Operators of small unmanned vending vehicles need a rolling base that they can put their own body on. They make kiosks, not vehicles, so they want a complete skateboard chassis: a low, flat driverless platform that drives, steers and brakes on electric commands. A person drives it by radio, or the buyer's own computer commands it over CAN.

It works outdoors in all weathers, on paved paths, car parks and campus roads, and is charged at a depot. Nobody rides on it, so it must stop and stay put by itself when power, radio or control fails. Bodies are made to suit the chassis and are held by M10 screws that can be reached from the sides.

| Need | Target or limit |
|---|---|
| Volume | 200 a year |
| Payload | 500 kg, centre up to 500 mm above the deck |
| Top speed | 15 km/h |
| Running time | 2 h at top speed on the level |
| Slope, laden | 5 degrees, climbing and parked |
| Cornering, laden | 0.3 g |
| Stop from top speed, laden, on the level, with all power lost | within 8 m |
| Turning radius at the outer front wheel | 5 m at most |
| Length | 3.0 m at most |
| Width, wheels straight | 1.45 m at most |
| Deck (the body's bearing face) above ground, unladen | 570 mm at most |
| Clearance under the axles | 150 mm at least |
| Mass without body | 350 kg at most |
| Protection | IP54 |
| Production cost | about EUR 6,500 |

## Design

**What the loads ask for**

I take 305 kg for the chassis, so 805 kg laden. On 5 degrees, with a rolling resistance of 1.6 %, it needs 805 × 9.81 × (0.0872 + 0.016) = 815 N. On tyres of 277 mm radius that is 226 N m at the axle. At 15 km/h on the level the tyres take only 126 N, about 0.5 kW.

Cornering, braking and bumps size the structure. The slope sizes the drive.

**One motor, and where to put it**

Four wheel motors would free the space between the wheels, but they need four controllers and about 56 N m of continuous torque each. The cost aim rules them out. One 3 kW motor with a differential does the work.

A motor on the frame would need a jointed shaft and a bevel drive to a moving axle. I bolt motor and reducer to a rigid rear axle instead, where both reduction stages run on parallel shafts. The price is heavy unsprung mass.

The motor gives 12 N m up to 2,400 rpm and turns at 3,000 at most. One gear pair of 20 : 1 with a 16-tooth, module 2 pinion would need a wheel over 600 mm across, larger than the tyre. Two helical stages, 78/16 and 66/16, give 20.1 : 1 with a final gear of 141 mm. At 95 % efficiency the axle gets 12 × 20.1 × 0.95 = 229 N m continuously.

The half shafts are 42CrMo4 and also carry the wheels. In a 0.3 g corner the outer rear tyre carries about 2.8 kN and pushes sideways with 0.84 kN, 0.277 m below the shaft. That is 233 N m, or about 128 MPa in the 28 mm hub seat where the keyway weakens it. Its fatigue under the shrunk hub is still to be worked out.

**A wheelbase made of three compartments**

Length and turning radius both cap the wheelbase at about 2.4 m. I add up what must lie between the axles: 335 mm at each end for the suspension links, 495 mm for equipment on either side, and 470 mm for the battery. The sum is 2,130 mm.

At full lock the inner front wheel turns about 36 degrees, and its tyre's corner comes in to about 325 mm from the centre line. The main frame is therefore 600 mm wide. Outriggers, side rails and stubs widen it between the wheels, and weld nuts behind the end caps of outriggers and stubs take the body's M10 screws.

**A frame of tube with a cradle below**

A pressed platform would need large tools for 200 a year. Sawn tube and laser-cut plate need only simple jigs.

If the two main rails carried the payload alone, the moment would be 4,900 × 2,130 / 8 = 1.3 kN m. In 40 × 40 × 3 tube that is about 140 MPa, so they are S355. A 2 mm wall in S235 would see about 190 MPa and leave little for bumps. The lower cradle shares this load and holds battery and electrics between the rails.

**Springs that poke through the deck**

The coils stand 199 mm tall on the axles. A flat deck above them would lie at 575 mm, over the limit. Four towers rise 60 mm through the deck instead, and the bearing face stays at 515 mm. The body's floor needs recesses there.

Each coil gives about 70 N/mm, so the payload presses it down 4,900 / 4 / 70 = 17.5 mm. The coils stand 560 mm apart. At 0.3 g, with the load 0.62 m above the roll centre, the body leans about 2.8 degrees. The control board limits speed by steering angle to stay within 0.3 g.

**Holding two rigid axles**

Independent suspension would need more arms and joints at every corner, and jointed drive shafts at the rear. Each rigid axle needs two lower links, one upper link and a Panhard rod, all with the same rubber bushes and M12 bolts. Upper and lower links are nearly parallel, so the axle pitches little as it rises.

Braking loads the upper link most: (640 N m − 2,300 N × 0.066 m) / 0.08 m = 6.1 kN, or 35 MPa in 25 × 2.5 tube. The Panhard rod moves the axle about 9 mm sideways over its travel; at full lock the tyre has 25 mm to the frame for it.

**Steering that rides with the axle**

A steering gear on the frame would steer the wheels whenever the axle moved. I mount rack and gearmotor on the front beam.

Turning a standing, laden wheel takes about 100 N m. Two wheels on 125 mm arms need 1.6 kN at the rack, and about 2.0 kN at full lock, where the inner arm's lever is shorter. The gearmotor's 30 N m on a 13.5 mm pinion radius gives 2.2 kN, which I rate at 2.0 kN after friction. At 40 rpm the rack crosses its 134 mm in 2.4 s.

**Three ways to stop**

- **Service:** an electric cylinder pushes a 19 mm master cylinder with 1.5 kN. That is 5.3 MPa, or 4.8 kN on each 34 mm caliper piston. With pad friction of 0.33 at 100 mm, each wheel gets about 320 N m. If the tyres grip, the laden chassis slows at 5.7 m/s².
- **Parking:** a second cylinder with a holding brake pulls cables to both rear calipers.
- **No power:** springs close a 20 N m brake in the motor, which gives 402 N m at the axle. The differential would defeat it if one rear wheel lost grip, so the parking brake, while it has power, acts on both wheels. Without power the chassis could still roll away on a slope, so a spring must apply the parking brake and power release it, which takes another actuator: the present cylinder's holding brake would lock against the spring. The spring has to hold 191 N m on either rear wheel alone; its force, and its effect on the unpowered stop, are still to be worked out.

The stop button on the nose and the radio's relay lie in series and feed the contactor and the motor brake without software. A control board that hangs, or a CAN computer that falls silent, doesn't open this line yet: a watchdog relay must be added to it.

**Energy and wiring**

Two hours at top speed take about 1.6 kWh with losses and the 12 V loads. Twenty lithium iron phosphate cells give 64 V × 50 Ah = 3.2 kWh and weigh 25 kg. Lead-acid of the same capacity would weigh about 90 kg and bring the chassis to about 370 kg, over the limit.

The battery's terminals lead off sideways, and its leads run down between lid and left rail, about 20 mm below the deck. Leads that rose from the lid would arch about 90 mm above the deck, where a body lowered onto them could crush them ahead of the main fuse and start a fire.

A converter and a 12 Ah backup battery feed steering and brakes. The rear lamp lead, the rear brake pipe and the parking cables run through clips on the cradle's posts; power and signal leads pass through the battery bay in grommets. The motor's sensor lead swings out in a wide bow, and each front brake hose has a free loop, so that both follow the suspension and steering.

**How the pieces are made**

- **Tube and plate:** sawn or laser-cut, folded where needed, welded and painted.
- **Rear housing:** two pressed halves, drilled differently. Its seats and front face are machined after welding.
- **Reducer case:** A356, sand-cast with 2 degrees of draft and milled. A die-casting tool would not pay at 200 a year.
- **Gears:** 16MnCr5, hobbed and carburised, with bores and journals ground.
- **Spring cups and axle bowl:** spun.
- **Battery case:** folded stainless sheet.
- **Bought:** motor, controller, wheels, brakes, dampers, differential bevels, bearings, actuators and cells.

**Assembly and service**

Weld and paint the frame, then fit the electrics and actuators. Build each axle complete with brakes on the bench. Clamp the coils to it, raise it and bolt links and dampers. The battery drops in from above, and the wheels follow. Oil goes in at the breather until it reaches the level plug, and leaves by a drain at the lowest point.

**Check against the brief**

| Target | Verdict |
|---|---|
| 200 a year | The processes suit it; shop time for about four chassis a week is yet to be planned |
| 500 kg, centre at 500 mm | To be tested: the rails hold the static load at 140 of 355 MPa; towers, cradle posts and bumps must be calculated first |
| 15 km/h | Met on new tyres: 149 rpm × 3.05 × 0.554 m gives 15.1 km/h. To be measured laden; a shortfall needs a faster motor |
| 2 h | Met by estimate: 1.6 of 3.2 kWh |
| Climb 5 degrees | To be tested: 229 N m continuous against 226 needed leaves about 1 %; the peak is 455 N m. If the motor overheats, a larger one must replace it |
| Park on 5 degrees | Missed without power if one rear wheel slips. Met while both grip: 191 N m needed, 402 held |
| 0.3 g | Met against tipping: 0.555 / 1.015 = 0.55 g even with all mass at the payload's height; lean about 2.8 degrees, with the speed limited by the control board. The half shafts' fatigue is open |
| Unpowered stop, 8 m | Met by estimate with the motor brake alone while both rear wheels grip: 5.2 m of braking, about 6 m with the brake's delay. Missed if one slips, which the parking spring must cure. To be checked with the parking spring, which could lock the rear wheels |
| Turning radius 5 m | Met: about 4.4 m, with the front wheels at 36 and 30 degrees on a 2.13 m wheelbase |
| Length 3.0 m | Met: 2,684 mm |
| Width 1.45 m | Met: 1,296 mm |
| Deck 570 mm | Met: 515 mm |
| Clearance 150 mm | Met: 175 mm under the drain plug, and the laden tyres sink less than the 25 mm to spare; the brake discs, inside the wheels, reach down to 162 mm |
| Mass 350 kg | Met by estimate: 305 kg, to be weighed |
| IP54 | Missed as drawn: the motor controller's five poles and their lugs are bare and need a sealed cover. The rest is to be tested |
| Cost | Not costed, which must be done before release; one motor, rigid axles, shared links and tube without large tools serve it |

Weak spots, which stay open:

- The suspension has only about 70 mm of travel, and the dampers allow the axle about 4 mm of droop when the chassis is empty. An unladen wheel can lift on rough ground. Longer dampers must give more droop.
- At its rated 2.0 kN the steering has nothing in hand at full lock on a standing, laden chassis. Only its short peak of 3 kN lies above that. It needs a gearmotor with more continuous torque.

I have yet to draw the spring-applied parking brake, the watchdog relay, the controller's sealed cover, the longer dampers and the stronger steering gearmotor into the model that follows. I won't release it until they are in.

design.py (build123d, millimetres) builds the pieces and their assembly, and ends with product, the parts list, where each made piece names the folder of its shop programs. Its other words: bodies: what moves as one, the first standing still; joins: how the copies of a body hold; joints: a tree, each at 0 in the pose drawn; stops: copies that meet at the end of a range; loops: pins that close a linkage; couples: gears, screws, belts and cables; rolls: how it runs on the floor; springs: their two ends; cables: drawn only; order: each copy with the way it comes from, and how far; show: about six seconds of the product at work; along: threaded on before the wire is fixed; bends: pressed aside as the other moves; carries: the load of its use; yearly: how many are made in a year; spec: the ratings, loads, sizes and flows of such a product; drives: what moves each axis; tools: tool points with their payload; tolerances: datums, sizes and fits that matter, by piece. Part 1 of 5:

FILE: design.py
"""Skateboard drive-by-wire chassis: a tube frame on two coil-sprung rigid axles, driven at the rear and steered at the front.

x runs to the right, y forward from the rear axle, z up from the floor.
"""
import math

from build123d import *


# ---- Stance
WHEELBASE = 2130
REAR_TRACK, FRONT_TRACK = 1130, 1110
TYRE_D, TYRE_W, RIM_D, RIM_W, RIM_FLANGE, RIM_T = 554, 166, 355, 127, 17, 3
AXLE_Z = TYRE_D / 2
TREAD_GROOVES, TREAD_DEPTH, TREAD_PITCHES = (-27, 0, 27), 7, 60
WHEEL_OFFSET, WHEEL_PCD, WHEEL_BORE, WHEEL_WEB = 35, 100, 60, 5  # 14 x 5J ET35, 4 x 100, centre bore 60.1

# ---- Frame; sections are width, height, wall, corner radius
TUBE = 40
HEAVY, LIGHT, NARROW, FLAT, STOUT, SMALL = (TUBE, TUBE, 3, 5), (TUBE, TUBE, 2, 4), (30, TUBE, 2, 4), (TUBE, 30, 2, 4), (TUBE, 30, 3, 5), (30, 30, 3, 5)
FRAME_TOP, FRAME_W, SIDE_W, STUB_W = 515, 600, 800, 936
FRAME_Z, FRAME_UNDER = FRAME_TOP - TUBE / 2, FRAME_TOP - TUBE
RAIL_X, INNER_W = (FRAME_W - TUBE) / 2, FRAME_W - 2 * TUBE
END_Y, TOWER_Y, WIDE_Y, STUB_Y, BAY_Y = -120, 70, 335, 505, 830  # from either axle toward the middle
TOWER_RISE = 60
MOUNT_D = 10  # the body bolts to a nut behind the cap of each stub and outrigger
RUNNER_X, EXTRA_RUNNER_X, BRIDGE_Y = 154, 212, 15
CRADLE_TOP = 325
CRADLE_Z, CRADLE_UNDER = CRADLE_TOP - FLAT[1] / 2, CRADLE_TOP - FLAT[1]
SHEET, WASHER_T, PLATE, THICK = 2, 3, 4, 10
BAY_L, BAY_W, BAY_H = 500, INNER_W - 2 * SHEET - 2, FRAME_UNDER - CRADLE_TOP - 2
BAY_FLOOR = CRADLE_TOP + SHEET
PLUG_WELD_D, PLUG_WELDS = 6, [(s * (WHEELBASE / 2 - BAY_Y), 0) for s in (-1, 1)]  # in the bay's sides, behind the cradle's posts
GROMMET_X, GROMMET_Z, GROMMET_HOLE, GROMMET_BORE, GROMMET_D, GROMMET_LIP = -225, 351, 35, 28, 42, 2.2
TRAY_W, TRAY_L, TRAY_TOP = 500, BAY_Y - WIDE_Y - TUBE, CRADLE_TOP - 6
TRAY_Y = WHEELBASE - (WIDE_Y + BAY_Y) / 2

# ---- Suspension; points are y, z from the axle's centre
EYE_D, EYE_W, BUSH_D, SLEEVE_D, SLEEVE_BALL, SLEEVE_W, PIVOT_D, PIVOT_HOLE = 38, 32, 32, 18, 23, 40, 12, 12.5
CLEVIS_REACH, CLEVIS_L = 30, 36
FORK_W = SLEEVE_W + 0.6  # room for paint and weld pull; the bolt draws the cheeks onto the sleeve
FORK_CHEEKS = (-FORK_W / 2 - PLATE, FORK_W / 2)
LINK_D, LINK_WALL, LINK_X = 25, 2.5, 266
LOWER_EYE, LOWER_PIVOT = (-40, -66), (WIDE_Y, CRADLE_UNDER - CLEVIS_REACH - AXLE_Z)
UPPER_EYE, UPPER_PIVOT = (110, 40), (WIDE_Y, CRADLE_TOP + CLEVIS_REACH - AXLE_Z)
DAMPER_EYE, DAMPER_TOP = (68, 36), (-46, FRAME_UNDER - CLEVIS_REACH - AXLE_Z)
DAMPER_L = math.dist(DAMPER_EYE, DAMPER_TOP)
DAMPER_D, DAMPER_ROD, DAMPER_DROOP, DAMPER_BUMP = 32, 12, 3, 45  # 73 at the axle: 21 of droop and 52 of bump under the rated load
POST_X, PANHARD_Y, PANHARD_Z, TEE_TAB, TEE_HOLE = -62, 129, 100, 44, 11
PANHARD_EYE = (POST_X + SMALL[0] / 2 + CLEVIS_REACH, PANHARD_Y, PANHARD_Z)
PANHARD_PIVOT = (RAIL_X, PANHARD_Y, FRAME_UNDER - CLEVIS_REACH - AXLE_Z)
CUP_BORE, CUP_DEPTH, CUP_T, CUP_BEND, CUP_HOLE = 91, 11, 2.5, 3, 10.5
ISOLATOR_FREE, ISOLATOR_T = 6, 5  # as cut, and clamped under the end turn
SPRING_D, SPRING_WIRE, SPRING_COILS, SPRING_FREE = 88, 11.5, 5.5, 204  # 72 N/mm; the empty chassis presses them to the fitted length
DOG_D, DOG_OFFSET, DOG_TONGUE, DOG_T, END_TURN_H = 52, 6, 16, 6, 14.7  # a dog clamps each end turn to its seat, so a coil over a hanging wheel pulls
DOG_SEAT = ISOLATOR_T + END_TURN_H
STUD_L, BUFFER_D, BUFFER_L = 50, 56, 105  # the buffer takes the last 20 of bump: the coil stays under 750 MPa to 3.8 times the laden weight, and the damper closes at 5

# ---- Rear axle housing
AXLE_W, AXLE_WALL, AXLE_CORNER, AXLE_HALF = 60, 4, 20, 470
DIFF_X, BANJO_R, BANJO_BLEND, BANJO_HOLE, BREATHER_LEAN = 106, 95, 80, 150, 36
BOWL_R, BOWL_T, BOWL_BEND, BOWL_LIP, BOWL_CROWN, BOWL_SWEEP, BOWL_STANDOFF = 78, 2, 3, 4, 6, 66, 0.1
SPRING_FOOT = AXLE_W / 2 + PLATE + CUP_T + ISOLATOR_T
CUP_TOP = FRAME_UNDER + TOWER_RISE - THICK - AXLE_Z
SPRING_L = CUP_TOP - CUP_T - ISOLATOR_T - SPRING_FOOT
CARRIER_R, CARRIER_HALF, GASKET_T = 97, 79, 0.5
CARRIER_BOLTS = [(82, 28), (-82, 28), (50, 70), (-50, 70)]  # height, distance from the split
CARRIER_DOWEL, DOWEL_D, DOWEL_DEPTH = (85, 12), 6, 7  # one in each half of the reducer

# ---- Reducer and differential; z runs along the shafts from the split
HELIX, PRESSURE_ANGLE, BACKLASH = 15, 20, 0.12
FIRST_MODULE, INPUT_TEETH, COUNTER_TEETH = 1.5, 16, 78
FINAL_MODULE, PINION_TEETH, FINAL_TEETH = 2, 16, 66
COUNTER_Y = FINAL_MODULE * (PINION_TEETH + FINAL_TEETH) / 2 / math.cos(math.radians(HELIX))
MOTOR_Y = COUNTER_Y + FIRST_MODULE * (INPUT_TEETH + COUNTER_TEETH) / 2 / math.cos(math.radians(HELIX))
CASE_ROOM, CASE_WALL, CASE_BOSS, CASE_PAD, CASE_R, CASE_NOSE, CASE_LIP, DRAFT = 45, 6, 62, 66, 66, 36, 14, 2
CASE_FACE, CASE_FLANGE, CASE_GRIP, SPOT_D = AXLE_W / 2 + THICK + GASKET_T, 12, 10.5, 15
CASE_GATE = MOTOR_Y + CASE_NOSE + CASE_WALL + CASE_LIP - 1.5  # the flat where the casting's gate is milled off
CASE_SCREW_OUT = CASE_WALL + 7
CASE_SCREWS = [(COUNTER_Y + (CASE_R + CASE_SCREW_OUT) * math.cos(math.radians(a)), (CASE_R + CASE_SCREW_OUT) * math.sin(math.radians(a))) for a in (66, -66)]
CASE_SCREWS += [(MOTOR_Y + (CASE_NOSE + CASE_SCREW_OUT) * math.cos(math.radians(a)), (CASE_NOSE + CASE_SCREW_OUT) * math.sin(math.radians(a))) for a in (66, 0, -66)]
CASE_SCREWS += [(66, s * (CASE_R + CASE_SCREW_OUT)) for s in (1, -1)]
CASE_DOWELS = [(COUNTER_Y + 3, s * (CASE_R + CASE_SCREW_OUT)) for s in (1, -1)]
ADAPTER_PCD, ADAPTER_TAP, MOTOR_PCD, MOTOR_SPIGOT = 58, 13, 170, 40
LEVEL_PLUG, LEVEL_FACE = (122, -18), CASE_BOSS - 1  # oil is poured in at the breather until it runs out here
MOTOR_D, MOTOR_FIN, MOTOR_FINS, MOTOR_L, MOTOR_COWL, MOTOR_EAR = 132, 8, 32, 180, 50, 10
STATOR_D, ROTOR_D, STACK = 120, 78, (40, 140)
MOTOR_BRAKE_D, MOTOR_BRAKE_L, LINING_D, LINING_T = 118, 36, 96, 8  # under the cowl
FINAL_PCD, FINAL_SCREWS = 92, 8
CROSS_Z, CROSS_D, BEVEL_MODULE, SIDE_TEETH, SPIDER_TEETH, BEVEL_BALL, SIDE_BACK = -9, 14, 3.5, 14, 10, 30.9, 23
SPIDER_SEAT, SPIDER_WASHER_D, OIL_FLAT, OIL_FLAT_HALF = 33, 22, 6, 31
WINDOW_D, WINDOW_Z, WINDOWS, WINDOW_START = 12, 8.5, 6, 30
# Teeth: module, count, from, to, helix angle
FINAL_GEAR_TEETH = (FINAL_MODULE, FINAL_TEETH, -22, -2, HELIX)
COUNTER_PINION_TEETH = (FINAL_MODULE, PINION_TEETH, -24, 0, -HELIX)
COUNTER_GEAR_TEETH = (FIRST_MODULE, COUNTER_TEETH, 26, 41.8, -HELIX)
INPUT_PINION_TEETH = (FIRST_MODULE, INPUT_TEETH, 25, 43, HELIX)
INPUT_SPLINE = (1, 14, -98, -78, 0)
SHAFT_SPLINE = (1, 24, 0, 20, 0)
KEY_W, KEY_H, GEAR_KEY_L, HUB_KEY_L, KEY_SEAT = 8, 7, 25, 40, 4  # DIN 6885 A
COUNTER_KEY_Z, HUB_KEY_Z = 27, 6

# ---- Bearings and seals: bore, outside, width
B6001, B6003, B6004, B6007, B6306, DAC3060 = (12, 28, 8), (17, 35, 10), (20, 42, 12), (35, 62, 14), (30, 72, 19), (30, 60, 37)
K5, N7 = 0.01, -0.02  # on a seat where the bearing's ring turns with it
S6 = 0.04  # on a ground shaft that is pressed or shrunk into steel
TIGHT = 0.07  # a pressed bush or tube; its bore closes by most of this
INPUT_SEAL, AXLE_SEAL = (17, 30, 7), (40, 52, 7)
END_CAP_D, END_CAP_H, END_CAP_WALL = 22, 7, 1.5  # shuts the bore under the steering pinion

# ---- Wheel ends; z runs outward from the wheel's middle plane
FLANGE_FACE, FLANGE_D, RETAINER_D, RETAINER_PCD = -20, 130, 140, 116
DISC_D, DISC_T, DISC_HAT = 230, 10, 6
HUB_FACE = WHEEL_OFFSET - DISC_HAT
HUB_BACK, STUD_SEAT, STUD_KNURL = HUB_FACE - 12, 13, 13.08
CALIPER_EARS, CALIPER_PINS, CALIPER_DROP = [(70, 52), (70, -52)], [(100, 46), (100, -46)], 12
HUB_NOSE, HUB_LEAD_IN, REAR_NUT_SEAT, FRONT_NUT_SEAT = 44, 2, 32, 25
FRONT_BEARING = FRONT_NUT_SEAT - DAC3060[2]
CIRCLIP_D, CIRCLIP_GROOVE, CIRCLIP_T = 63, 2.15, 2  # DIN 472, 60 x 2
CASTLE_HEX, CASTLE_H, SPLIT_PIN_D = 16, 22, 4  # DIN 935 M20 x 1.5, ISO 1234
HUB_WASHER_D, HUB_WASHER_BORE, HUB_WASHER_T = 37, 21, 4  # hardened, EN 14399-5
SPLIT_PIN_UP, THREAD_END_UP = HUB_WASHER_T + CASTLE_HEX + 2.5, HUB_WASHER_T + CASTLE_H + 3
LEVER_L, LEVER_HUB, LEVER_T, CABLE_STOP_L = 36, 26, 9, 38
NIPPLE_STEM, NIPPLE_HEAD, WIRE_SLOT = 4, 6.4, 2.8  # the head passes an M8 thread, so the cables go in finished

# ---- Front axle and steering
BEAM = (AXLE_W, 40, 4, 8)
BEAM_Z = (AXLE_W - BEAM[1]) / 2
KINGPIN_X, KINGPIN_LEAN, KINGPIN_D = 475, 8, 20
BOSS_R, BOSS_H, BOSS_BACK, BOSS_BORE, THRUST_T = 22, 64, 42, 26, 3
YOKE_W, YOKE_GAP, YOKE_LUG, YOKE_NOSE, YOKE_THROAT, YOKE_CORNER = 44, BOSS_H + 2 * THRUST_T + 0.2, 16, 20, 31, 8
YOKE_HALF = YOKE_GAP / 2 + YOKE_LUG
YOKE_FACE = FRONT_TRACK / 2 + FLANGE_FACE - THICK - KINGPIN_X
PIN_LOCK = (-YOKE_NOSE, 0, YOKE_LUG / 2 - YOKE_HALF)
ARM_L, ARM_OUT, ARM_Z, ARM_SPACER = 125, 24, 38, 6
ROD_END_W, ROD_END_BALL, ROD_END_L = 16, 22.2, 50
RACK_Y, RACK_Z, RACK_D, RACK_TRAVEL, RACK_PITCH_LINE = -88, 3, 22, 67, 7
STEER_MODULE, STEER_TEETH, RACK_GAPS = 1.5, 18, 35
STEER_PINION_TEETH, STEER_SPLINE = (STEER_MODULE, STEER_TEETH, -12, 12, 0), (1, 14, 46, 66, 0)
PINION_Y = RACK_PITCH_LINE + STEER_MODULE * STEER_TEETH / 2
RACK_HOUSING_HALF, SOCKET_BALL = 170, 17
RACK_HALF = RACK_HOUSING_HALF + RACK_TRAVEL
BELLOWS_IN, BELLOWS_OUT = SOCKET_BALL + RACK_TRAVEL + 16, 106
BOX_HALF, BOX_FOOT_HALF, BOX_FOOT, BOX_NOSE, BOX_LOW, BOX_TOP, BOX_SOCKET, BOX_ROOM, BOX_CORNER = 30, 58, 12, -41, -36, 36, 12, 32, 10.5
BOX_BACK = -RACK_Y - AXLE_W / 2 - THICK
BOX_SCREWS = [(x, z) for x in (-48, 48) for z in (-26, 26)]
GEARMOTOR_SCREWS = [(-38, BOX_BACK - BOX_FOOT / 2), (38, BOX_BACK - BOX_FOOT / 2), (-22, -27)]
SADDLE_X, SADDLE_BORE, SADDLE_HALF, SADDLE_SCREWS, SADDLE_CAP, RACK_MOUNT = 135, 44, 35, 29, 30, (45, 35)
PAD_L, PAD_SPRING_D, PAD_SPRING_L, PAD_WIRE, BOX_TAP = 7, 12.5, 11.5, 1.6, 14

# ---- Turned pieces: start, outside steps, inside steps; a step is (diameter, where it ends)
tip = lambda teeth: teeth[0] * (teeth[1] / math.cos(math.radians(teeth[4])) + 2)
GEAR_TIPS = [tip(teeth) for teeth in (FINAL_GEAR_TEETH, COUNTER_PINION_TEETH, COUNTER_GEAR_TEETH, INPUT_PINION_TEETH)]
LEAD_IN, GEAR_EDGE = 0.5, 0.15
LINK_EYE = (-EYE_W / 2, [(EYE_D, EYE_W / 2)], [(BUSH_D - 0.08, EYE_W / 2)])
SPRING_GUIDE = (0, [(64, DOG_SEAT)], [(CUP_HOLE, DOG_SEAT)])
ISOLATOR_D, ISOLATOR_BORE = CUP_BORE - 2 * CUP_BEND, SPRING_GUIDE[1][0][0] + 0.4
AXLE_END = (-110, [(51.8, AXLE_HALF - REAR_TRACK / 2), (62, -44), (84, FLANGE_FACE)], [(44, -48), (AXLE_SEAL[1], FLANGE_FACE - B6306[2]), (B6306[1], FLANGE_FACE)])
PLUG_HOLE, PLUG_FACE, PLUG_RING = 16, 3, (14, 10.1, 1)
PLUG_BOSS = (-7, [(PLUG_HOLE - 0.1, 0), (20, PLUG_FACE)], [])
SEAL_COLLAR = (-55, [(AXLE_SEAL[0], FLANGE_FACE - B6306[2])], [(29.96, FLANGE_FACE - B6306[2])])
REAR_HUB = (FLANGE_FACE, [(42, -12), (50, HUB_BACK), (FLANGE_D, HUB_FACE), (WHEEL_BORE, HUB_NOSE)], [(28, REAR_NUT_SEAT), (48, HUB_NOSE)])
FRONT_HUB = (FLANGE_FACE + 1.5, [(76, HUB_BACK), (FLANGE_D, HUB_FACE), (WHEEL_BORE, HUB_NOSE)], [(DAC3060[1] - S6, FRONT_NUT_SEAT), (48, HUB_NOSE)])
HUB_SPACER = (FLANGE_FACE, [(39, FRONT_BEARING)], [(DAC3060[0] + 0.2, FRONT_BEARING)])
SPINDLE_HEAD = FLANGE_FACE - THICK - YOKE_FACE + YOKE_THROAT
SPINDLE = (SPINDLE_HEAD - 5, [(38, SPINDLE_HEAD), (DAC3060[0] + S6, FLANGE_FACE - THICK), (DAC3060[0] - 0.01, FRONT_NUT_SEAT - 1),
                              (17.5, FRONT_NUT_SEAT + HUB_WASHER_T), (20, FRONT_NUT_SEAT + THREAD_END_UP)], [])  # a headed through pin with no shoulder where it bends
KINGPIN_SHOULDER = YOKE_HALF + 0.2  # the nut seats here and does not draw the knuckle's jaws together
KINGPIN = (-KINGPIN_SHOULDER - 24, [(16, -KINGPIN_SHOULDER - 3), (13, -KINGPIN_SHOULDER), (19.97, YOKE_HALF), (28, YOKE_HALF + 6)], [])
KINGPIN_BUSH = (-22, [(BOSS_BORE + TIGHT, 0), (38, THRUST_T)], [(KINGPIN_D + TIGHT, THRUST_T)])
BALL_SPACER = (0, [(20, ARM_SPACER)], [(12.2, ARM_SPACER)])
RACK_TUBE = (BOX_HALF - BOX_SOCKET, [(30 + TIGHT, BOX_HALF), (36, RACK_HOUSING_HALF)], [(24, RACK_HOUSING_HALF - 20), (26, RACK_HOUSING_HALF)])
RACK_BUSH = (RACK_HOUSING_HALF - 20, [(26 + TIGHT, RACK_HOUSING_HALF - 1)], [(RACK_D + 0.1, RACK_HOUSING_HALF - 1)])
AIR_GROOVE_W, AIR_GROOVE_TOP = 4, RACK_TUBE[2][0][0] / 2  # along each bush, so that air passes from one bellows to the other
RACK_PAD = (0, [(13.8, PAD_L), (8.5, PAD_L + PAD_SPRING_L - 0.1)], [])  # the screw is set 0.1 off the stem, so the teeth cannot lift out of mesh
STEER_PINION = (-24, [(B6001[0] + K5, -16), (16, -12), (tip(STEER_PINION_TEETH), 12), (21, 23), (B6003[0] + K5, 34), (11.4, 46), (tip(STEER_SPLINE), 66)], [])
DIFF_CASE = (-33, [(108, -22), (76, 23), (40, CASE_ROOM), (B6007[0] + K5, 59)], [(62, 15), (34.1, 20.5), (27, 59)])
DIFF_COVER = (-59, [(B6007[0] + K5, -CASE_ROOM), (41, -42), (108, -33), (61.96, -31)], [(27, -38.5), (34.1, -33), (52, -31)])
CROSS_PIN = (-37, [(CROSS_D - 0.03, 33), (CROSS_D + S6, 37)], [])  # its last step is pressed into the case, and the final gear covers both ends
FINAL_GEAR = (-22, [(tip(FINAL_GEAR_TEETH), -2)], [(76.04, -2)])
COUNTERSHAFT = (-57, [(B6004[0] + K5, -CASE_ROOM), (26, -24), (tip(COUNTER_PINION_TEETH), 0), (28, 12), (23.98, 42), (B6004[0] + K5, 57)], [])
COUNTER_GEAR = (12, [(42, 26), (tip(COUNTER_GEAR_TEETH), 41.8)], [(24, 41.8)])
INPUT_SHAFT = (-98, [(tip(INPUT_SPLINE), -78), (11.4, -66), (B6003[0] + K5, -CASE_ROOM), (21, 25), (tip(INPUT_PINION_TEETH), 43), (21, CASE_ROOM), (B6003[0] + K5, 55)], [])
SHAFT_START = 9  # from the cross pin to the splined end
LEFT_REACH, RIGHT_REACH = (REAR_TRACK / 2 + s * (DIFF_X + CROSS_Z) - SHAFT_START for s in (1, -1))
half_shaft_steps = lambda reach: (0, [(tip(SHAFT_SPLINE), 20), (21.4, 32), (26, 68), (36, reach + SEAL_COLLAR[0]), (B6306[0] + K5, reach + FLANGE_FACE - 1),
                                      (REAR_HUB[2][0][0] + S6, reach + REAR_NUT_SEAT - 1), (17.5, reach + REAR_NUT_SEAT + HUB_WASHER_T), (20, reach + REAR_NUT_SEAT + THREAD_END_UP)], [])

# ---- Battery; x and y from the middle of its case
BATTERY_X, BATTERY_Y, BATTERY_W, BATTERY_L, BATTERY_H, CASE_T, LID_SKIRT = 45, 1075, 400, 380, 150, 1.5, 22
CELL, CELL_POLES, CELL_COLUMNS, CELL_ROWS = (36, 148, 115), 110, 10, (-58, 100)
CELL_PAD_T, CELL_GAP = 1.5, 1  # foam that insulates each cell and takes up its swelling: free and clamped
CELL_PITCH, POLE_H, BUSBAR_T, HOLDER_T, MAT_T, KEEPER_BACK, KEEPER_SQUEEZE = CELL[0] + CELL_GAP, 4, 2, 9, 1.5, 25, 1
STACK_HALF, END_PLATE, STACK_ROD_L = (CELL_PITCH * CELL_COLUMNS + CELL_GAP) / 2, (BATTERY_L - 2 * CASE_T - 1, 110, 5), 395
STACK_RODS = [(sum(CELL_ROWS) / 2 + k * (CELL_ROWS[1] - CELL_ROWS[0]), z) for k in (-1, 0, 1) for z in (-28, 28)]
BMS_Y, BMS, BMS_STUDS = -160, (160, 46, 20), [(-88, 0), (88, 0)]
LID_PAD, LID_GAP, FOAM_T, FOAM_SHUT = 6, 0.2, 3, 2
LID_TOP, BUSHING_D = BATTERY_H + FOAM_SHUT + CASE_T, 14
LID_SCREW_X, LID_SCREW_Z = (-120, 120), BATTERY_H - 12
HANDLE_X, HANDLE_Y, HANDLE_SCREWS = 144, sum(CELL_ROWS) / 2, [(x, y) for x in (-20, 8) for y in (-30, 30)]  # over the middle of the cells
TERMINALS, TERMINAL_OUT, GAUGE_AT = [(-178, -52), (-178, -97)], 20, (-86, -24)
TRANSMITTER_AT, TRANSMITTER_TURN = (24, 54), -8

# ---- Electrics
CONTROLLER_AT, CONTROLLER, CONTROLLER_BASE = (-112, 446), (150, 96, 46), 24
CONTROLLER_SCREWS = [(x, y) for x in (-68, 68) for y in (-36, 36)]
STRAP_BACK = 38
STRAP_HOLES = [(0, STRAP_BACK + y) for _, y in CONTROLLER_SCREWS[:2]]
CONTROLLER_POLES = [(-48, -22), (-8, -22), (42, -22), (32, 26), (-30, 26)]  # U, V, W, plus, minus
CONTROLLER_POLE_H, CONTROLLER_VENT = 9, (10, 12)
PANEL_X, PANEL_TOP, PANEL_T = (-132, 104), 505, PLATE
PANEL_Y = WHEELBASE - WIDE_Y - TUBE / 2 - PANEL_T
RECEIVER_AT, RECEIVER, RECEIVER_SCREWS = (-66, 478), (104, 62, 42), [(-59, -23), (59, -23)]
CONVERTER_AT, CONVERTER, CONVERTER_SCREWS = (-67, 378), (100, 70, 38), [(-57, 0), (57, 0)]
VCU_AT, VCU, VCU_WALL, VCU_LID, VCU_EAR, VCU_SCREWS = (56, 420), (90, 164, 28), 4, 4, 12, [(x, y) for x in (-51, 51) for y in (-56, 46)]
BOARD, BOARD_CORNER, BOARD_HOLES, BOARD_RISE, BOARD_UP = (76, 80, 1.6), 3, [(x, y) for x in (-33, 33) for y in (-35, 35)], 5.5, 34
GLAND_D, VCU_LAND, PORT_PITCH, SOCKET_FACE, PLUG_L = 16, 2, 26, 4, 46
PORTS = {name: (PORT_PITCH * (k % 3 - 1), -14 - PORT_PITCH * (k // 3))
         for k, name in enumerate(("radio", "stop", "drives", "supply", "contactor", "host", "motor brake"))}  # M12 sockets in the control case
HEADERS = {"supply": (-22, -35), "radio": (-6.5, -35), "stop": (6, -35), "motor brake": (15, -35), "contactor": (24, -35), "drives": (32, -19), "host": (32, -6)}  # on the board
DRIVE_THREAD, DRIVE_SOCKET_L, DRIVE_PLUG_L = 23, 12, 40  # M23 x 1
ACTUATOR_SOCKET, GEARMOTOR_SOCKET = Plane((26, 44, -144), (0, 0, -1), (1, 0, 0)), Plane((80, 3, 34), (-1, 0, 0), (0, 1, 0))
CLIP_YS, CLIP_ZS, CLIP_RISE = (WHEELBASE - BAY_Y, BAY_Y, WIDE_Y), (344, 466), 6
NOSE_CLIPS = {"steering": (122, 1945, FRAME_Z), "bus": (146, 1930, FRAME_Z + 12), "stop": (170, 1960, FRAME_Z - 12)}  # x under the crossmember, y and z on the left runner
LAMP_CLIP = (-155, WHEELBASE - WIDE_Y)
TIE_XS, AXLE_TIE_XS, TAIL_CLIP, TAG_T = (-214, 243), (-222, 334), (-15, -132), 3
HOSE_D, TIED_HOSE = 7, (-34, -5)  # y and z from the axle's centre
HOSE_CLIP_XS, HOSE_CLIP_Z = (210, 340), 18  # ahead of the front beam, under the spring cups
PARKING_BEND = 55  # radius on which the parking cables turn
TAGS = [((-150, -152, 462), 80), ((-118, -152, 405), 65), ((372, -150, 345), 0)]
CONTACTOR_AT, FUSE_AT, SWITCHGEAR_SCREWS = (-215, 960), (-215, 1090), [(0, -38), (0, 38)]
SWITCH_Y, INLET_Y, SWITCH_Z, SWITCH_D, SWITCH_L, INLET_L = 1235, 1170, 395, 44, 56, 28  # in the bay's left side, within reach under a body
STOP_AT, STOP_BOX, STOP_BASE, STOP_H, STOP_WALL, STOP_TRAVEL = (-120, 478), 68, 27, 53, 2.5, 5  # on the nose
STOP_SCREWS = [(x, y) for x in (-27, 27) for y in (-20, 20)]
FUSE_BOX_AT, FUSE_BOX_H = (55, 1530), 36
BACKUP_AT, BACKUP, BACKUP_POLES, BACKUP_SCREWS = (-190, 1640), (98, 151, 95), [(-32, -60), (32, -60)], [(0, -88), (0, 88)]
BRAKE_X, PARK_X, BRAKE_Y, PARK_Y, STAND_SPAN, STAND_W, STAND_Z, STAND_BOLTS, BRAKE_STROKE = 190, -70, 1560, 1465, 90, 96, 45, 34, 28

# ---- Fasteners by thread: across flats, bolt head height, nut height, washer diameter, washer thickness
HEX = {4: (7, 2.8, 3.2, 9, 0.8), 5: (8, 3.5, 4.4, 10, 1), 6: (10, 4, 5.2, 12, 1.6), 8: (13, 5.3, 6.8, 16, 1.6), 10: (16, 6.4, 8.4, 20, 2), 12: (18, 7.5, 10.8, 24, 2.5),
       14: (21, 8.8, 12.8, 28, 2.5), 16: (24, 10, 14.8, 30, 3), 20: (30, 12.5, 18, 37, 3)}
WELD_NUTS = {8: (14, 6.5), 10: (17, 8)}  # DIN 929: across flats, height
UP, DOWN, RIGHT, LEFT, AHEAD, ASTERN = Vector(0, 0, 1), Vector(0, 0, -1), Vector(1, 0, 0), Vector(-1, 0, 0), Vector(0, 1, 0), Vector(0, -1, 0)
CUT = Mode.SUBTRACT
ON_BASE = (Align.CENTER, Align.CENTER, Align.MIN)


# ======== Features shared by the pieces

def rod(d, start, end, mode=Mode.ADD):
    """A boss or a hole between two points."""
    run = Vector(end) - Vector(start)
    with Locations(Plane(start, z_dir=run)):
        Cylinder(d / 2, run.length, align=ON_BASE, mode=mode)


def holes(d, spots, z0, z1):
    for x, y in spots:
        rod(d, (x, y, z0), (x, y, z1), CUT)


def block(xs, ys, zs, corner=0, mode=Mode.ADD):
    """A pad or a pocket between limits, with its upright edges rounded."""
    with BuildSketch(Plane.XY.offset(zs[0])) as plan:
        with Locations((sum(xs) / 2, sum(ys) / 2)):
            Rectangle(xs[1] - xs[0], ys[1] - ys[0])
        if corner:
            fillet(plan.vertices(), corner)
    extrude(plan.sketch, zs[1] - zs[0], mode=mode)


def both(half):
    return -half, half


def circle_of(pcd, count=4, start=45):
    return [polar(pcd / 2, start + 360 * k / count) for k in range(count)]


def polar(r, degrees):
    return r * math.cos(math.radians(degrees)), r * math.sin(math.radians(degrees))


def hexagon(flats, z0, z1, mode=Mode.ADD):
    with BuildSketch(Plane.XY.offset(z0)) as plan:
        RegularPolygon(flats / 2, 6, major_radius=False)
    extrude(plan.sketch, z1 - z0, mode=mode)


def spin(points, mode=Mode.ADD):
    """Revolves an outline of (radius, z) about z."""
    with BuildSketch(Plane.XZ) as section:
        Polygon(*points, align=None)
    revolve(section.sketch, Axis.Z, mode=mode)


def belt(circles):
    """The outline stretched round circles (x, y, radius), which are listed anticlockwise."""
    runs = []
    for (x0, y0, r0), (x1, y1, r1) in zip(circles, circles[1:] + circles[:1]):
        normal = math.degrees(math.atan2(y1 - y0, x1 - x0) - math.acos((r0 - r1) / math.hypot(x1 - x0, y1 - y0)))
        runs.append((Vector(x0, y0) + polar(r0, normal), Vector(x1, y1) + polar(r1, normal)))
    with BuildSketch() as outline:
        with BuildLine():
            for (a, b), (c, _) in zip(runs, runs[1:] + runs[:1]):
                Line(a, b)
                TangentArc(b, c, tangent=b - a)
        make_face()
    return outline.sketch


def stepped(start, steps, sign):
    """The (radius, z) line of outside (sign 1) or inside (-1) steps, with a lead-in chamfer on each proud edge."""
    points = []
    for k, (d, end) in enumerate(steps):
        edge = GEAR_EDGE if d in GEAR_TIPS else HUB_LEAD_IN if d == WHEEL_BORE else LEAD_IN
        before, after = (min(edge, sign * (d - steps[n][0]) / 4) if 0 <= n < len(steps) else edge for n in (k - 1, k + 1))
        points += [(d / 2 - sign * before, start), (d / 2, start + before)] if before > 0 else [(d / 2, start)]
        points += [(d / 2, end - after), (d / 2 - sign * after, end)] if after > 0 else [(d / 2, end)]
        start = end
    return points


def turn(steps):
    start, outside, inside = steps
    spin(stepped(start, outside, 1) + (stepped(start, inside, -1)[::-1] if inside else [(0, outside[-1][1]), (0, start)]))


def turned(steps):
    with BuildPart() as piece:
        turn(steps)
    return piece.part


def flank(module, count, helix=0, backlash=BACKLASH):
    """Radius and half the tooth's angle at five places up an involute flank, from root to tip."""
    lean = math.cos(math.radians(helix))
    pitch, pressure = module * count / 2 / lean, math.atan(math.tan(math.radians(PRESSURE_ANGLE)) / lean)
    dedendum, addendum = (1.25, 1) if backlash >= BACKLASH else (0.8, 1.15)  # a gear, or the hollow of a splined hub
    base, root, crest = pitch * math.cos(pressure), pitch - dedendum * module, pitch + addendum * module
    involute = lambda r: math.tan(a := math.acos(min(1, base / r))) - a
    low = max(base, root + 0.1 * module)
    return [(r, math.degrees(math.pi / 2 / count - backlash / 2 / pitch + involute(pitch) - involute(r))) for r in (root, low, (low + pitch) / 2, pitch, crest)]


def gear_outline(module, count, helix=0, backlash=BACKLASH):
    root, low, _, pitch, crest = flank(module, count, helix, backlash)
    edges = []
    for k in range(count):
        at = lambda place, side, tooth=k: polar(place[0], 360 * tooth / count + side * place[1])
        edges += [Edge.make_line(at(root, -1), at(low, -1)), Edge.make_three_point_arc(at(low, -1), at(pitch, -1), at(crest, -1)),
                  Edge.make_line(at(crest, -1), at(crest, 1)), Edge.make_three_point_arc(at(crest, 1), at(pitch, 1), at(low, 1)),
                  Edge.make_line(at(low, 1), at(root, 1)), Edge.make_line(at(root, 1), at(root, -1, k + 1))]
    return Wire(edges)


def hob(teeth):
    """Replaces the rim of a blank by spur or helical teeth; a tooth is centred on +x half way along."""
    module, count, z0, z1, helix = teeth
    twist = math.degrees((z1 - z0) * math.sin(math.radians(helix)) * 2 / module / count)
    core, outside = tip(teeth) / 2 - 3.5 * module, tip(teeth) / 2 + 1
    spin([(core, z0), (outside, z0), (outside, z1), (core, z1)], CUT)
    rim = Face(gear_outline(module, count, helix), [Wire.make_circle(core)]).moved(Location((0, 0, z0), -twist / 2))
    if helix:
        add(Solid.extrude_linear_with_rotation(rim.outer_wire(), (0, 0, z0), (0, 0, z1 - z0), twist).cut(Solid.make_cylinder(core, z1 - z0 + 2, Plane.XY.offset(z0 - 1))))
    else:
        extrude(rim, z1 - z0, dir=UP)


def splined_bore(teeth, z0, z1):
    add(Solid.extrude(Face(gear_outline(teeth[0], teeth[1], backlash=0)).moved(Pos(0, 0, z0)), (0, 0, z1 - z0)), mode=CUT)


def key_seat(d, z, length):
    with BuildSketch(Plane.YZ.offset(d / 2 - KEY_SEAT)) as seat:
        with Locations((0, z)):
            SlotOverall(length, KEY_W, rotation=90)
    extrude(seat.sketch, KEY_H, mode=CUT)


def keyway_top(d):
    return d / 2 - KEY_SEAT + KEY_H + 0.3


def split_pin_hole(nut_seat):
    rod(SPLIT_PIN_D, *[(x, 0, nut_seat + SPLIT_PIN_UP) for x in both(20)], CUT)


def box_tube(section, length, start=0, end=0):
    """A length of tube about the y axis; a mitred end is longer at the top by its angle."""
    w, h, wall, corner = section
    with BuildPart() as piece:
        with BuildSketch(Plane.XZ):
            RectangleRounded(w, h, corner)
            RectangleRounded(w - 2 * wall, h - 2 * wall, corner - wall, mode=CUT)
        extrude(amount=length / 2 + h, both=True)
        for side, mitre in ((-1, start), (1, end)):
            split(bisect_by=Plane((0, side * length / 2, 0), z_dir=(0, -side, math.tan(math.radians(mitre)))))
    return piece.part


def flat_plate(w, length, t, corner=2, hole=0, spots=()):
    with BuildPart() as plate:
        block(both(w / 2), both(length / 2), (0, t), corner)
        holes(hole, spots, 0, t)
    return plate.part


def channel(w, length, h, t, plane=Plane.XZ):
    """A folded U standing on z = 0, w across its outside, with an inside radius of one thickness."""
    with BuildSketch(plane) as section:
        with Locations((0, h)):
            RectangleRounded(w, 2 * h, 2 * t)
            RectangleRounded(w - 2 * t, 2 * (h - t), t, mode=CUT)
            Rectangle(w, h, align=(Align.CENTER, Align.MIN), mode=CUT)
    extrude(section.sketch, length / 2, both=True)


def pan(w, length, h, t):
    """A sheet with four folded sides and relieved corners."""
    channel(w, length - 5 * t, h, t)
    channel(length, w - 5 * t, h, t, Plane.YZ)


# ======== Frame

# Section, length along the middle, mitres
CUT_LIST = {
    "main_rail": (HEAVY, WHEELBASE - 2 * TOWER_Y - TUBE),
    "tower_post": (HEAVY, TOWER_RISE + TUBE / 2, 0, 45),
    "tower_top": (HEAVY, TOWER_Y - END_Y, 45, 45),
    "crossmember": (LIGHT, INNER_W),
    "outrigger": (LIGHT, (SIDE_W - FRAME_W) / 2 - PLATE),
    "side_rail": (LIGHT, WHEELBASE - 2 * WIDE_Y - TUBE),
    "stub": (LIGHT, (STUB_W - SIDE_W) / 2 - PLATE),
    "runner": (NARROW, WIDE_Y - END_Y - TUBE),
    "damper_runner": (LIGHT, WIDE_Y - END_Y - TUBE),
    "bridge": (NARROW, 2 * RUNNER_X - NARROW[0]),
    "cradle_post": (HEAVY, FRAME_UNDER - CRADLE_TOP),
    "cradle_bar": (STOUT, FRAME_W),
    "cradle_rail": (FLAT, BAY_Y - WIDE_Y - TUBE),
    "bay_rail": (FLAT, WHEELBASE - 2 * BAY_Y - TUBE),
    "panhard_post": (SMALL, PANHARD_Z - AXLE_W / 2, 0, 45),
    "panhard_arm": (SMALL, PANHARD_Y + CLEVIS_REACH, 45, 0),
    "front_beam": (BEAM, 2 * (KINGPIN_X - BOSS_BACK / math.cos(math.radians(KINGPIN_LEAN)) - BEAM_Z * math.tan(math.radians(KINGPIN_LEAN))), -KINGPIN_LEAN, -KINGPIN_LEAN),
}


def make_main_rail():
    return box_tube(*CUT_LIST["main_rail"])


def make_tower_post():
    return box_tube(*CUT_LIST["tower_post"])


def make_tower_top():
    return box_tube(*CUT_LIST["tower_top"])


def make_crossmember():
    return box_tube(*CUT_LIST["crossmember"])


def make_outrigger():
    return box_tube(*CUT_LIST["outrigger"])


def make_side_rail():
    return box_tube(*CUT_LIST["side_rail"])


def make_stub():
    return box_tube(*CUT_LIST["stub"])


def make_runner():
    return box_tube(*CUT_LIST["runner"])


def make_damper_runner():
    return box_tube(*CUT_LIST["damper_runner"])


def make_bridge():
    return box_tube(*CUT_LIST["bridge"])


def make_cradle_post():
    return box_tube(*CUT_LIST["cradle_post"])


def make_cradle_bar():
    return box_tube(*CUT_LIST["cradle_bar"])


def make_cradle_rail():
    return box_tube(*CUT_LIST["cradle_rail"])


def make_bay_rail():
    return box_tube(*CUT_LIST["bay_rail"])


def make_panhard_post():
    return box_tube(*CUT_LIST["panhard_post"])


def make_panhard_arm():
    return box_tube(*CUT_LIST["panhard_arm"])


def make_front_beam():
    return box_tube(*CUT_LIST["front_beam"])


def make_tube_cap():
    return flat_plate(TUBE, TUBE, PLATE, LIGHT[3], MOUNT_D + 1, [(0, 0)])


def make_cradle_cap():
    return flat_plate(*STOUT[:2], SHEET, STOUT[3])


def make_arm_cap():
    return flat_plate(*SMALL[:2], SHEET, SMALL[3])


def make_cup_pad():
    return flat_plate(62, 62, THICK, 6)


def make_clevis():
    with BuildPart() as clevis:
        channel(FORK_W + 2 * PLATE, CLEVIS_L, CLEVIS_REACH + CLEVIS_L / 2, PLATE)
        fillet(clevis.edges().filter_by(Axis.X).group_by(Axis.Z)[-1], 12)
        rod(PIVOT_HOLE, (-SLEEVE_W, 0, CLEVIS_REACH), (SLEEVE_W, 0, CLEVIS_REACH), CUT)
    return clevis.part


def battery_feet():
    """Where each foot meets the battery case, with its y pointing away from the wall."""
    return [Location((x, -BATTERY_L / 2, 0), 180) for x in (-150, 150)] + [Location((-BATTERY_W / 2, 140, 0), 90)]


def make_bay_tub():
    from_middle = lambda x, y: (x, y - WHEELBASE / 2)
    with BuildPart() as tub:
        channel(BAY_L, BAY_W, BAY_H, SHEET, Plane.YZ)
        rod(GROMMET_HOLE, (GROMMET_X, -BAY_L, GROMMET_Z - CRADLE_TOP), (GROMMET_X, BAY_L, GROMMET_Z - CRADLE_TOP), CUT)
        feet = [(foot * Pos(0, 18)).position for foot in battery_feet()]
        holes(7, [from_middle(BATTERY_X + p.X, BATTERY_Y + p.Y) for p in feet], 0, SHEET)
        holes(7, [from_middle(x + u, y + v) for x, y in (CONTACTOR_AT, FUSE_AT) for u, v in SWITCHGEAR_SCREWS], 0, SHEET)
        holes(10, [(-170, -200), (-170, 200)], 0, SHEET)  # drains
    return tub.part


def make_bay_side():
    return flat_plate(BAY_L, BAY_H, SHEET, hole=PLUG_WELD_D, spots=PLUG_WELDS)


def make_switch_side():
    with BuildPart() as side:
        add(make_bay_side())
        for y in (SWITCH_Y, INLET_Y):
            along, up = y - WHEELBASE / 2, SWITCH_Z - CRADLE_TOP - BAY_H / 2
            holes(SWITCH_D + 1, [(along, up)], 0, SHEET)
            holes(7, [(along + u, up + v) for u, v in SWITCHGEAR_SCREWS], 0, SHEET)
    return side.part


def make_equipment_tray():
    with BuildPart() as tray:
        block(both(TRAY_W / 2), both(TRAY_L / 2), (0, SHEET), 6)
        holes(10, [(0, -150), (0, 150)], 0, SHEET)  # drains
        holes(7, [(FUSE_BOX_AT[0] + u, FUSE_BOX_AT[1] + v - TRAY_Y) for u, v in SWITCHGEAR_SCREWS], 0, SHEET)
        holes(7, [(BACKUP_AT[0] + u, BACKUP_AT[1] + v - TRAY_Y) for u, v in BACKUP_SCREWS], 0, SHEET)
    return tray.part


def make_backup_pan():
    with BuildPart() as piece:
        pan(BACKUP[0] + 2 * SHEET + 2, BACKUP[1] + 2 * SHEET + 2, 20, SHEET)
    return piece.part


def make_backup_bar():
    return flat_plate(20, 2 * BACKUP_SCREWS[1][1] + 20, PLATE, 4, 7, BACKUP_SCREWS)


def make_stop_plate():
    return flat_plate(STOP_BOX, STOP_BOX - 12, THICK, 4, 4, STOP_SCREWS)


def make_controller_strap():
    return flat_plate(16, 2 * (STRAP_BACK + 50), THICK, 3, 5, STRAP_HOLES)


def panel_taps():
    """Thread and place of each tapped hole in the electronics panel."""
    units = ((RECEIVER_AT, RECEIVER_SCREWS), (CONVERTER_AT, CONVERTER_SCREWS), (VCU_AT, VCU_SCREWS))
    return {4: [(x + u, z + v) for (x, z), spots in units for u, v in spots], 3: [(VCU_AT[0] + u, VCU_AT[1] + BOARD_UP + v) for u, v in BOARD_HOLES]}


def make_electronics_panel():
    with BuildPart() as panel:
        block((PANEL_X[0], PANEL_X[1] + VCU_EAR), (TRAY_TOP, PANEL_TOP), (0, PANEL_T), 3)
        for d, spots in panel_taps().items():
            holes(d, spots, 0, PANEL_T)
    return panel.part


def make_actuator_stand():
    with BuildPart() as stand:
        channel(STAND_SPAN, STAND_W, STAND_Z + 28, PLATE, Plane.YZ)
        fillet(stand.edges().filter_by(Axis.Y).group_by(Axis.Z)[-1], 10)
        for x, d in ((0, 30.5), (-STAND_BOLTS, 9), (STAND_BOLTS, 9)):
            rod(d, (x, -STAND_SPAN, STAND_Z), (x, STAND_SPAN, STAND_Z), CUT)
    return stand.part


def make_stand_tie():
    return flat_plate(STAND_SPAN, 30, PLATE, 0)


def make_harness_clip():
    """Its foot lies on z = 0, and the cable runs along y."""
    with BuildPart() as clip:
        block((-16, 0), both(5), (0, 1))
        rod(2 * CLIP_RISE - 0.2, (0, -5, CLIP_RISE), (0, 5, CLIP_RISE))
        rod(2 * CLIP_RISE - 2.2, (0, -5, CLIP_RISE), (0, 5, CLIP_RISE), CUT)
        block((-CLIP_RISE, 0), both(5), (2, 4), mode=CUT)
    return clip.part


# ======== Suspension

LINK_SPANS = {"lower_link": math.dist(LOWER_EYE, LOWER_PIVOT), "upper_link": math.dist(UPPER_EYE, UPPER_PIVOT), "panhard_rod": math.dist(PANHARD_EYE, PANHARD_PIVOT)}
LINK_NOTCH = 16  # from an eye's centre to the sawn end


def link_tube(span):
    """A tube along x, notched for an eye at 0 and at span."""
    with BuildPart() as link:
        rod(LINK_D, (LINK_NOTCH, 0, 0), (span - LINK_NOTCH, 0, 0))
        rod(LINK_D - 2 * LINK_WALL, (0, 0, 0), (span, 0, 0), CUT)
        holes(EYE_D, [(0, 0), (span, 0)], -LINK_D, LINK_D)
    return link.part


def make_lower_link():
    return link_tube(LINK_SPANS["lower_link"])


def make_upper_link():
    return link_tube(LINK_SPANS["upper_link"])


def make_panhard_rod():
    return link_tube(LINK_SPANS["panhard_rod"])


def make_link_eye():
    return turned(LINK_EYE)


def make_bush_sleeve():
    with BuildPart() as sleeve:
        Cylinder(SLEEVE_D / 2, SLEEVE_W)
        chamfer(sleeve.edges().filter_by(GeomType.CIRCLE), LEAD_IN)
        Sphere(SLEEVE_BALL / 2)
        Cylinder(PIVOT_D / 2 + 0.1, SLEEVE_W, mode=CUT)
    return sleeve.part


def make_bush_rubber():
    with BuildPart() as rubber:
        Cylinder(BUSH_D / 2, EYE_W)
        Cylinder(SLEEVE_D / 2 + 0.03, EYE_W, mode=CUT)
        Sphere(SLEEVE_BALL / 2 + 0.03, mode=CUT)
    return rubber.part


def make_damper_body():
    """Along x from its lower eye."""
    mouth = DAMPER_L - DAMPER_BUMP - 26
    with BuildPart() as body:
        Cylinder(EYE_D / 2, 24)
        rod(18, (0, 0, 0), (30, 0, 0))
        rod(DAMPER_D, (26, 0, 0), (mouth, 0, 0))
        rod(DAMPER_D - 5, (30, 0, 0), (mouth - 14, 0, 0), CUT)
        rod(DAMPER_ROD + 0.1, (30, 0, 0), (mouth, 0, 0), CUT)
        Cylinder(BUSH_D / 2, EYE_W, mode=CUT)
    return body.part


def make_damper_rod():
    piston = DAMPER_L - DAMPER_BUMP - DAMPER_DROOP - 40
    with BuildPart() as piece:
        rod(DAMPER_ROD, (piston, 0, 0), (DAMPER_L, 0, 0))
        rod(DAMPER_D - 5.1, (piston - 12, 0, 0), (piston, 0, 0))
        rod(26, (DAMPER_L - 26, 0, 0), (DAMPER_L - 20, 0, 0))  # bump stop
        rod(EYE_D, (DAMPER_L, 0, -12), (DAMPER_L, 0, 12))
        holes(BUSH_D, [(DAMPER_L, 0)], -EYE_W, EYE_W)
    return piece.part


def make_spring_cup():
    with BuildPart() as cup:
        Cylinder(CUP_BORE / 2 + CUP_T, CUP_DEPTH + CUP_T, align=ON_BASE)
        fillet(cup.edges().sort_by(Axis.Z)[0], CUP_BEND + CUP_T)
        offset(amount=-CUP_T, openings=cup.faces().sort_by(Axis.Z)[-1])
        holes(CUP_HOLE, [(0, 0)], 0, CUP_T)
    return cup.part


def ring(outside, bore, length):
    with BuildPart() as piece:
        Cylinder(outside / 2, length, align=ON_BASE)
        holes(bore, [(0, 0)], 0, length)
    return piece.part


def make_coil_spring():
    with BuildPart() as coil:
        add(ring(SPRING_D, SPRING_D - 2 * SPRING_WIRE, SPRING_L))
        for z in (END_TURN_H, SPRING_L - END_TURN_H - 2 * DOG_T):
            block(both(DOG_TONGUE), (-SPRING_D, 0), (z, z + 2 * DOG_T), mode=CUT)  # the gap behind an end turn
    return coil.part


def make_spring_isolator():
    return ring(ISOLATOR_D, ISOLATOR_BORE, ISOLATOR_FREE)


def make_spring_guide():
    return turned(SPRING_GUIDE)

def make_spring_dog():
    with BuildPart() as dog:
        with BuildSketch():
            with Locations((0, -DOG_OFFSET)):
                Circle(DOG_D / 2)
            with Locations((0, -SPRING_D / 4)):
                SlotOverall(SPRING_D / 2, DOG_TONGUE, rotation=90)
        extrude(amount=DOG_T)
        fillet([edge for edge in dog.edges().filter_by(Axis.Z).filter_by_position(Axis.Y, -DOG_OFFSET - DOG_D / 2, -DOG_D / 2)], 2)
        holes(CUP_HOLE, [(0, 0)], 0, DOG_T)
    return dog.part


def make_bump_buffer():
    with BuildPart() as buffer:
        spin([(0, 0), (BUFFER_D / 2, 0), (BUFFER_D / 2, BUFFER_L), (14, BUFFER_L), (12, BUFFER_L - 40), (0, BUFFER_L - 40)])
        holes(10, [(0, 0)], 0, STUD_L - DOG_SEAT)
    return buffer.part


def make_seat_pad():
    return flat_plate(TUBE, 70, PLATE, 6)


def make_guide_stud():
    with BuildPart() as stud:
        Cylinder(5, STUD_L, align=ON_BASE)
    return stud.part


def cheek(circles, eyes, saddle=None):
    """A bracket plate drawn in the axle's y and z; saddle: the axle round whose corner it reaches."""
    with BuildPart() as plate:
        extrude(belt(circles), PLATE)
        holes(PIVOT_HOLE, eyes, 0, PLATE)
        if saddle:
            height, corner = {"rear": (AXLE_W, AXLE_CORNER), "front": BEAM[1::2]}[saddle]
            block(both(AXLE_W / 2), (AXLE_W / 2 - height, AXLE_W / 2), (0, PLATE), corner, CUT)
    return plate.part


def make_rear_hanger():
    return cheek([(*LOWER_EYE, 20), (31, -24, 4), (32, -18, 3), (-35, -18, 3)], [LOWER_EYE], "rear")


def make_front_hanger():
    top = BEAM_Z - BEAM[1] / 2 - 3
    return cheek([(*LOWER_EYE, 20), (24, top, 3), (-32, top, 3)], [LOWER_EYE])


def make_hanger_web():
    return flat_plate(FORK_W, 22, PLATE, 0)


CHEEK_R, CHEEK_TOE, CHEEK_HEEL = 17, (AXLE_W / 2 + 2, 0, 2), (6, AXLE_W / 2 + 2, 2)


def make_rear_damper_cheek():
    return cheek([CHEEK_TOE, (*DAMPER_EYE, CHEEK_R), CHEEK_HEEL], [DAMPER_EYE], "rear")


def make_front_damper_cheek():
    return cheek([CHEEK_TOE, (*DAMPER_EYE, CHEEK_R), CHEEK_HEEL], [DAMPER_EYE], "front")


def saddled_cheek(x, reach):
    """A cheek of the rear upper link, which reaches round both corners of the housing where the banjo's shoulder rises."""
    run = math.sqrt((BANJO_R + BANJO_BLEND) ** 2 - (AXLE_W / 2 + BANJO_BLEND) ** 2)
    high = AXLE_W / 2 + BANJO_BLEND - math.sqrt(BANJO_BLEND ** 2 - (DIFF_X + run - x) ** 2)
    with BuildPart() as plate:
        add(cheek([(reach, -high - 2, 5), (*UPPER_EYE, CHEEK_R), (*DAMPER_EYE, CHEEK_R + 5), (reach, high + 2, 5)], [DAMPER_EYE, UPPER_EYE]))
        block(both(AXLE_W / 2), both(high), (0, PLATE), AXLE_CORNER, CUT)
    return plate.part


def make_banjo_cheek():
    return saddled_cheek(EXTRA_RUNNER_X + FORK_CHEEKS[0], 18)


def make_rear_link_cheek():
    return saddled_cheek(EXTRA_RUNNER_X + FORK_CHEEKS[1], 26)


def make_front_link_cheek():
    return cheek([CHEEK_TOE, (*UPPER_EYE, CHEEK_R), (*DAMPER_EYE, CHEEK_R), CHEEK_HEEL], [DAMPER_EYE, UPPER_EYE], "front")


# ======== Rear axle

def banjo(inset=0, half=AXLE_HALF):
    """The solid form of the housing, so far inside its skin."""
    side, crown, blend = AXLE_W / 2 - inset, BANJO_R - inset, BANJO_BLEND + inset
    run = math.sqrt((crown + blend) ** 2 - (side + blend) ** 2)
    meet_x, meet_z = run * crown / (crown + blend), (side + blend) * crown / (crown + blend)
    with BuildPart() as form:
        with BuildSketch(Plane.XZ):
            with BuildLine():
                Polyline((-half, 0), (-half, side), (DIFF_X - run, side))
                TangentArc((DIFF_X - run, side), (DIFF_X - meet_x, meet_z), tangent=(1, 0))
                ThreePointArc((DIFF_X - meet_x, meet_z), (DIFF_X, crown), (DIFF_X + meet_x, meet_z))
                TangentArc((DIFF_X + run, side), (DIFF_X + meet_x, meet_z), tangent=(-1, 0))
                Polyline((DIFF_X + run, side), (half, side), (half, 0))
                mirror(about=Plane.XZ)
            make_face()
        extrude(amount=side, both=True)
        fillet([e for e in form.edges() if abs(e.center().Y) > side - 0.01 and abs(e.center().X) < half - 0.01], AXLE_CORNER - inset)
    return form.part


BREATHER_SEAT = Pos(DIFF_X, 0, 0) * Rot(0, -BREATHER_LEAN, 0) * Pos(0, 0, BANJO_R)
DRAIN_SEAT = Pos(DIFF_X, 0, BANJO_R)  # at the lowest point


def housing_half(port):
    with BuildPart() as half:
        add(banjo())
        add(banjo(AXLE_WALL, AXLE_HALF + 1), mode=CUT)
        split(bisect_by=Plane.XY)
        rod(BANJO_HOLE, (DIFF_X, -AXLE_W, 0), (DIFF_X, AXLE_W, 0), CUT)
        with Locations(port):
            Cylinder(PLUG_HOLE / 2, 3 * AXLE_WALL, mode=CUT)
    return half.part


def make_housing_half():
    return housing_half(BREATHER_SEAT)


def make_lower_housing_half():
    return housing_half(DRAIN_SEAT)


def make_plug_boss():
    with BuildPart() as boss:
        turn(PLUG_BOSS)
        holes(10, [(0, 0)], PLUG_BOSS[0], PLUG_FACE)  # M10 x 1
    return boss.part


def make_sealing_ring():
    return ring(*PLUG_RING)


def make_drain_plug():
    with BuildPart() as plug:
        spin([(0, -8), (5, -8), (5, 0), (7, 0), (7, 3), (0, 3)])
        hexagon(5, -2, 3, CUT)
    return plug.part


def bowl_line(out):
    """Points on the bowl's wall, so far out from the mandrel: crown, dome, bend and lip."""
    centre = Vector(0, BOWL_R * math.cos(math.radians(BOWL_CROWN)))
    bend = centre + polar(BOWL_R + BOWL_T + BOWL_BEND, BOWL_SWEEP - 90)
    dome = [centre + polar(BOWL_R + out, a - 90) for a in (BOWL_CROWN, BOWL_SWEEP / 2, BOWL_SWEEP)]
    curl = [bend + polar(BOWL_T + BOWL_BEND - out, a + 90) for a in (BOWL_SWEEP, BOWL_SWEEP / 2, BOWL_CROWN)]
    return Vector(0, dome[0].Y), dome, curl, curl[-1] + polar(BOWL_LIP, BOWL_CROWN)


def make_bowl():
    with BuildPart() as bowl:
        with BuildSketch(Plane.XZ):
            with BuildLine():
                for crown, dome, curl, lip in (bowl_line(0), bowl_line(BOWL_T)):
                    Line(crown, dome[0])
                    ThreePointArc(*dome)
                    ThreePointArc(*curl)
                    Line(curl[-1], lip)
                for k in (0, 3):
                    Line(bowl_line(0)[k], bowl_line(BOWL_T)[k])
            make_face()
        revolve(axis=Axis.Z)
    return bowl.part


CARRIER_HOLES = [(s * across, height) for height, across in CARRIER_BOLTS for s in (1, -1)]
CARRIER_PINS = [(s * CARRIER_DOWEL[1], -s * CARRIER_DOWEL[0]) for s in (1, -1)]


def carrier_face(t, hole, pin):
    with BuildPart() as face:
        with BuildSketch():
            Circle(CARRIER_R)
            Rectangle(2 * CARRIER_HALF, 2 * CARRIER_R, mode=Mode.INTERSECT)
            add(belt([(60, -36, 4), (60, 36, 4), (22, 68, 6), (-22, 68, 6), (-60, 36, 4), (-60, -36, 4), (-22, -68, 6), (22, -68, 6)]), mode=CUT)
        extrude(amount=t)
        holes(hole, CARRIER_HOLES, 0, t)
        holes(pin, CARRIER_PINS, 0, t)
    return face.part


def make_carrier_ring():
    return carrier_face(THICK, 8, DOWEL_D)


def make_carrier_gasket():
    return carrier_face(GASKET_T, 9, DOWEL_D + 0.5)


def make_axle_end():
    return turned(AXLE_END)


def caliper_plate(outside, bore, bolts=()):
    with BuildPart() as plate:
        Cylinder(outside / 2, THICK, align=ON_BASE)
        for ear in CALIPER_EARS:
            extrude(belt([(0, 0, 30), (*ear, 12)]), THICK)
        holes(bore, [(0, 0)], 0, THICK)
        holes(10, CALIPER_EARS, 0, THICK)
        holes(11, bolts, 0, THICK)
    return plate.part


def make_axle_flange():
    return caliper_plate(RETAINER_D, AXLE_END[1][-1][0] + 0.3, circle_of(RETAINER_PCD))


def make_bearing_retainer():
    with BuildPart() as retainer:
        Cylinder(RETAINER_D / 2, PLATE, align=ON_BASE)
        holes(60, [(0, 0)], 0, PLATE)
        holes(11, circle_of(RETAINER_PCD), 0, PLATE)
    return retainer.part


def half_shaft(reach):
    with BuildPart() as shaft:
        turn(half_shaft_steps(reach))
        hob(SHAFT_SPLINE)
        key_seat(REAR_HUB[2][0][0], reach + HUB_KEY_Z, HUB_KEY_L)
        split_pin_hole(reach + REAR_NUT_SEAT)
    return shaft.part


def make_left_half_shaft():
    return half_shaft(LEFT_REACH)


def make_right_half_shaft():
    return half_shaft(RIGHT_REACH)


def make_seal_collar():
    return turned(SEAL_COLLAR)


def make_rear_hub():
    with BuildPart() as hub:
        turn(REAR_HUB)
        holes(STUD_SEAT, circle_of(WHEEL_PCD), HUB_BACK, HUB_FACE)
        block((0, keyway_top(REAR_HUB[2][0][0])), both(KEY_W / 2), (FLANGE_FACE, REAR_HUB[2][0][1]), mode=CUT)
    return hub.part


def make_tee_tab():
    return flat_plate(TEE_TAB, 20, THICK, 2, 6, [(TEE_HOLE, 0)])
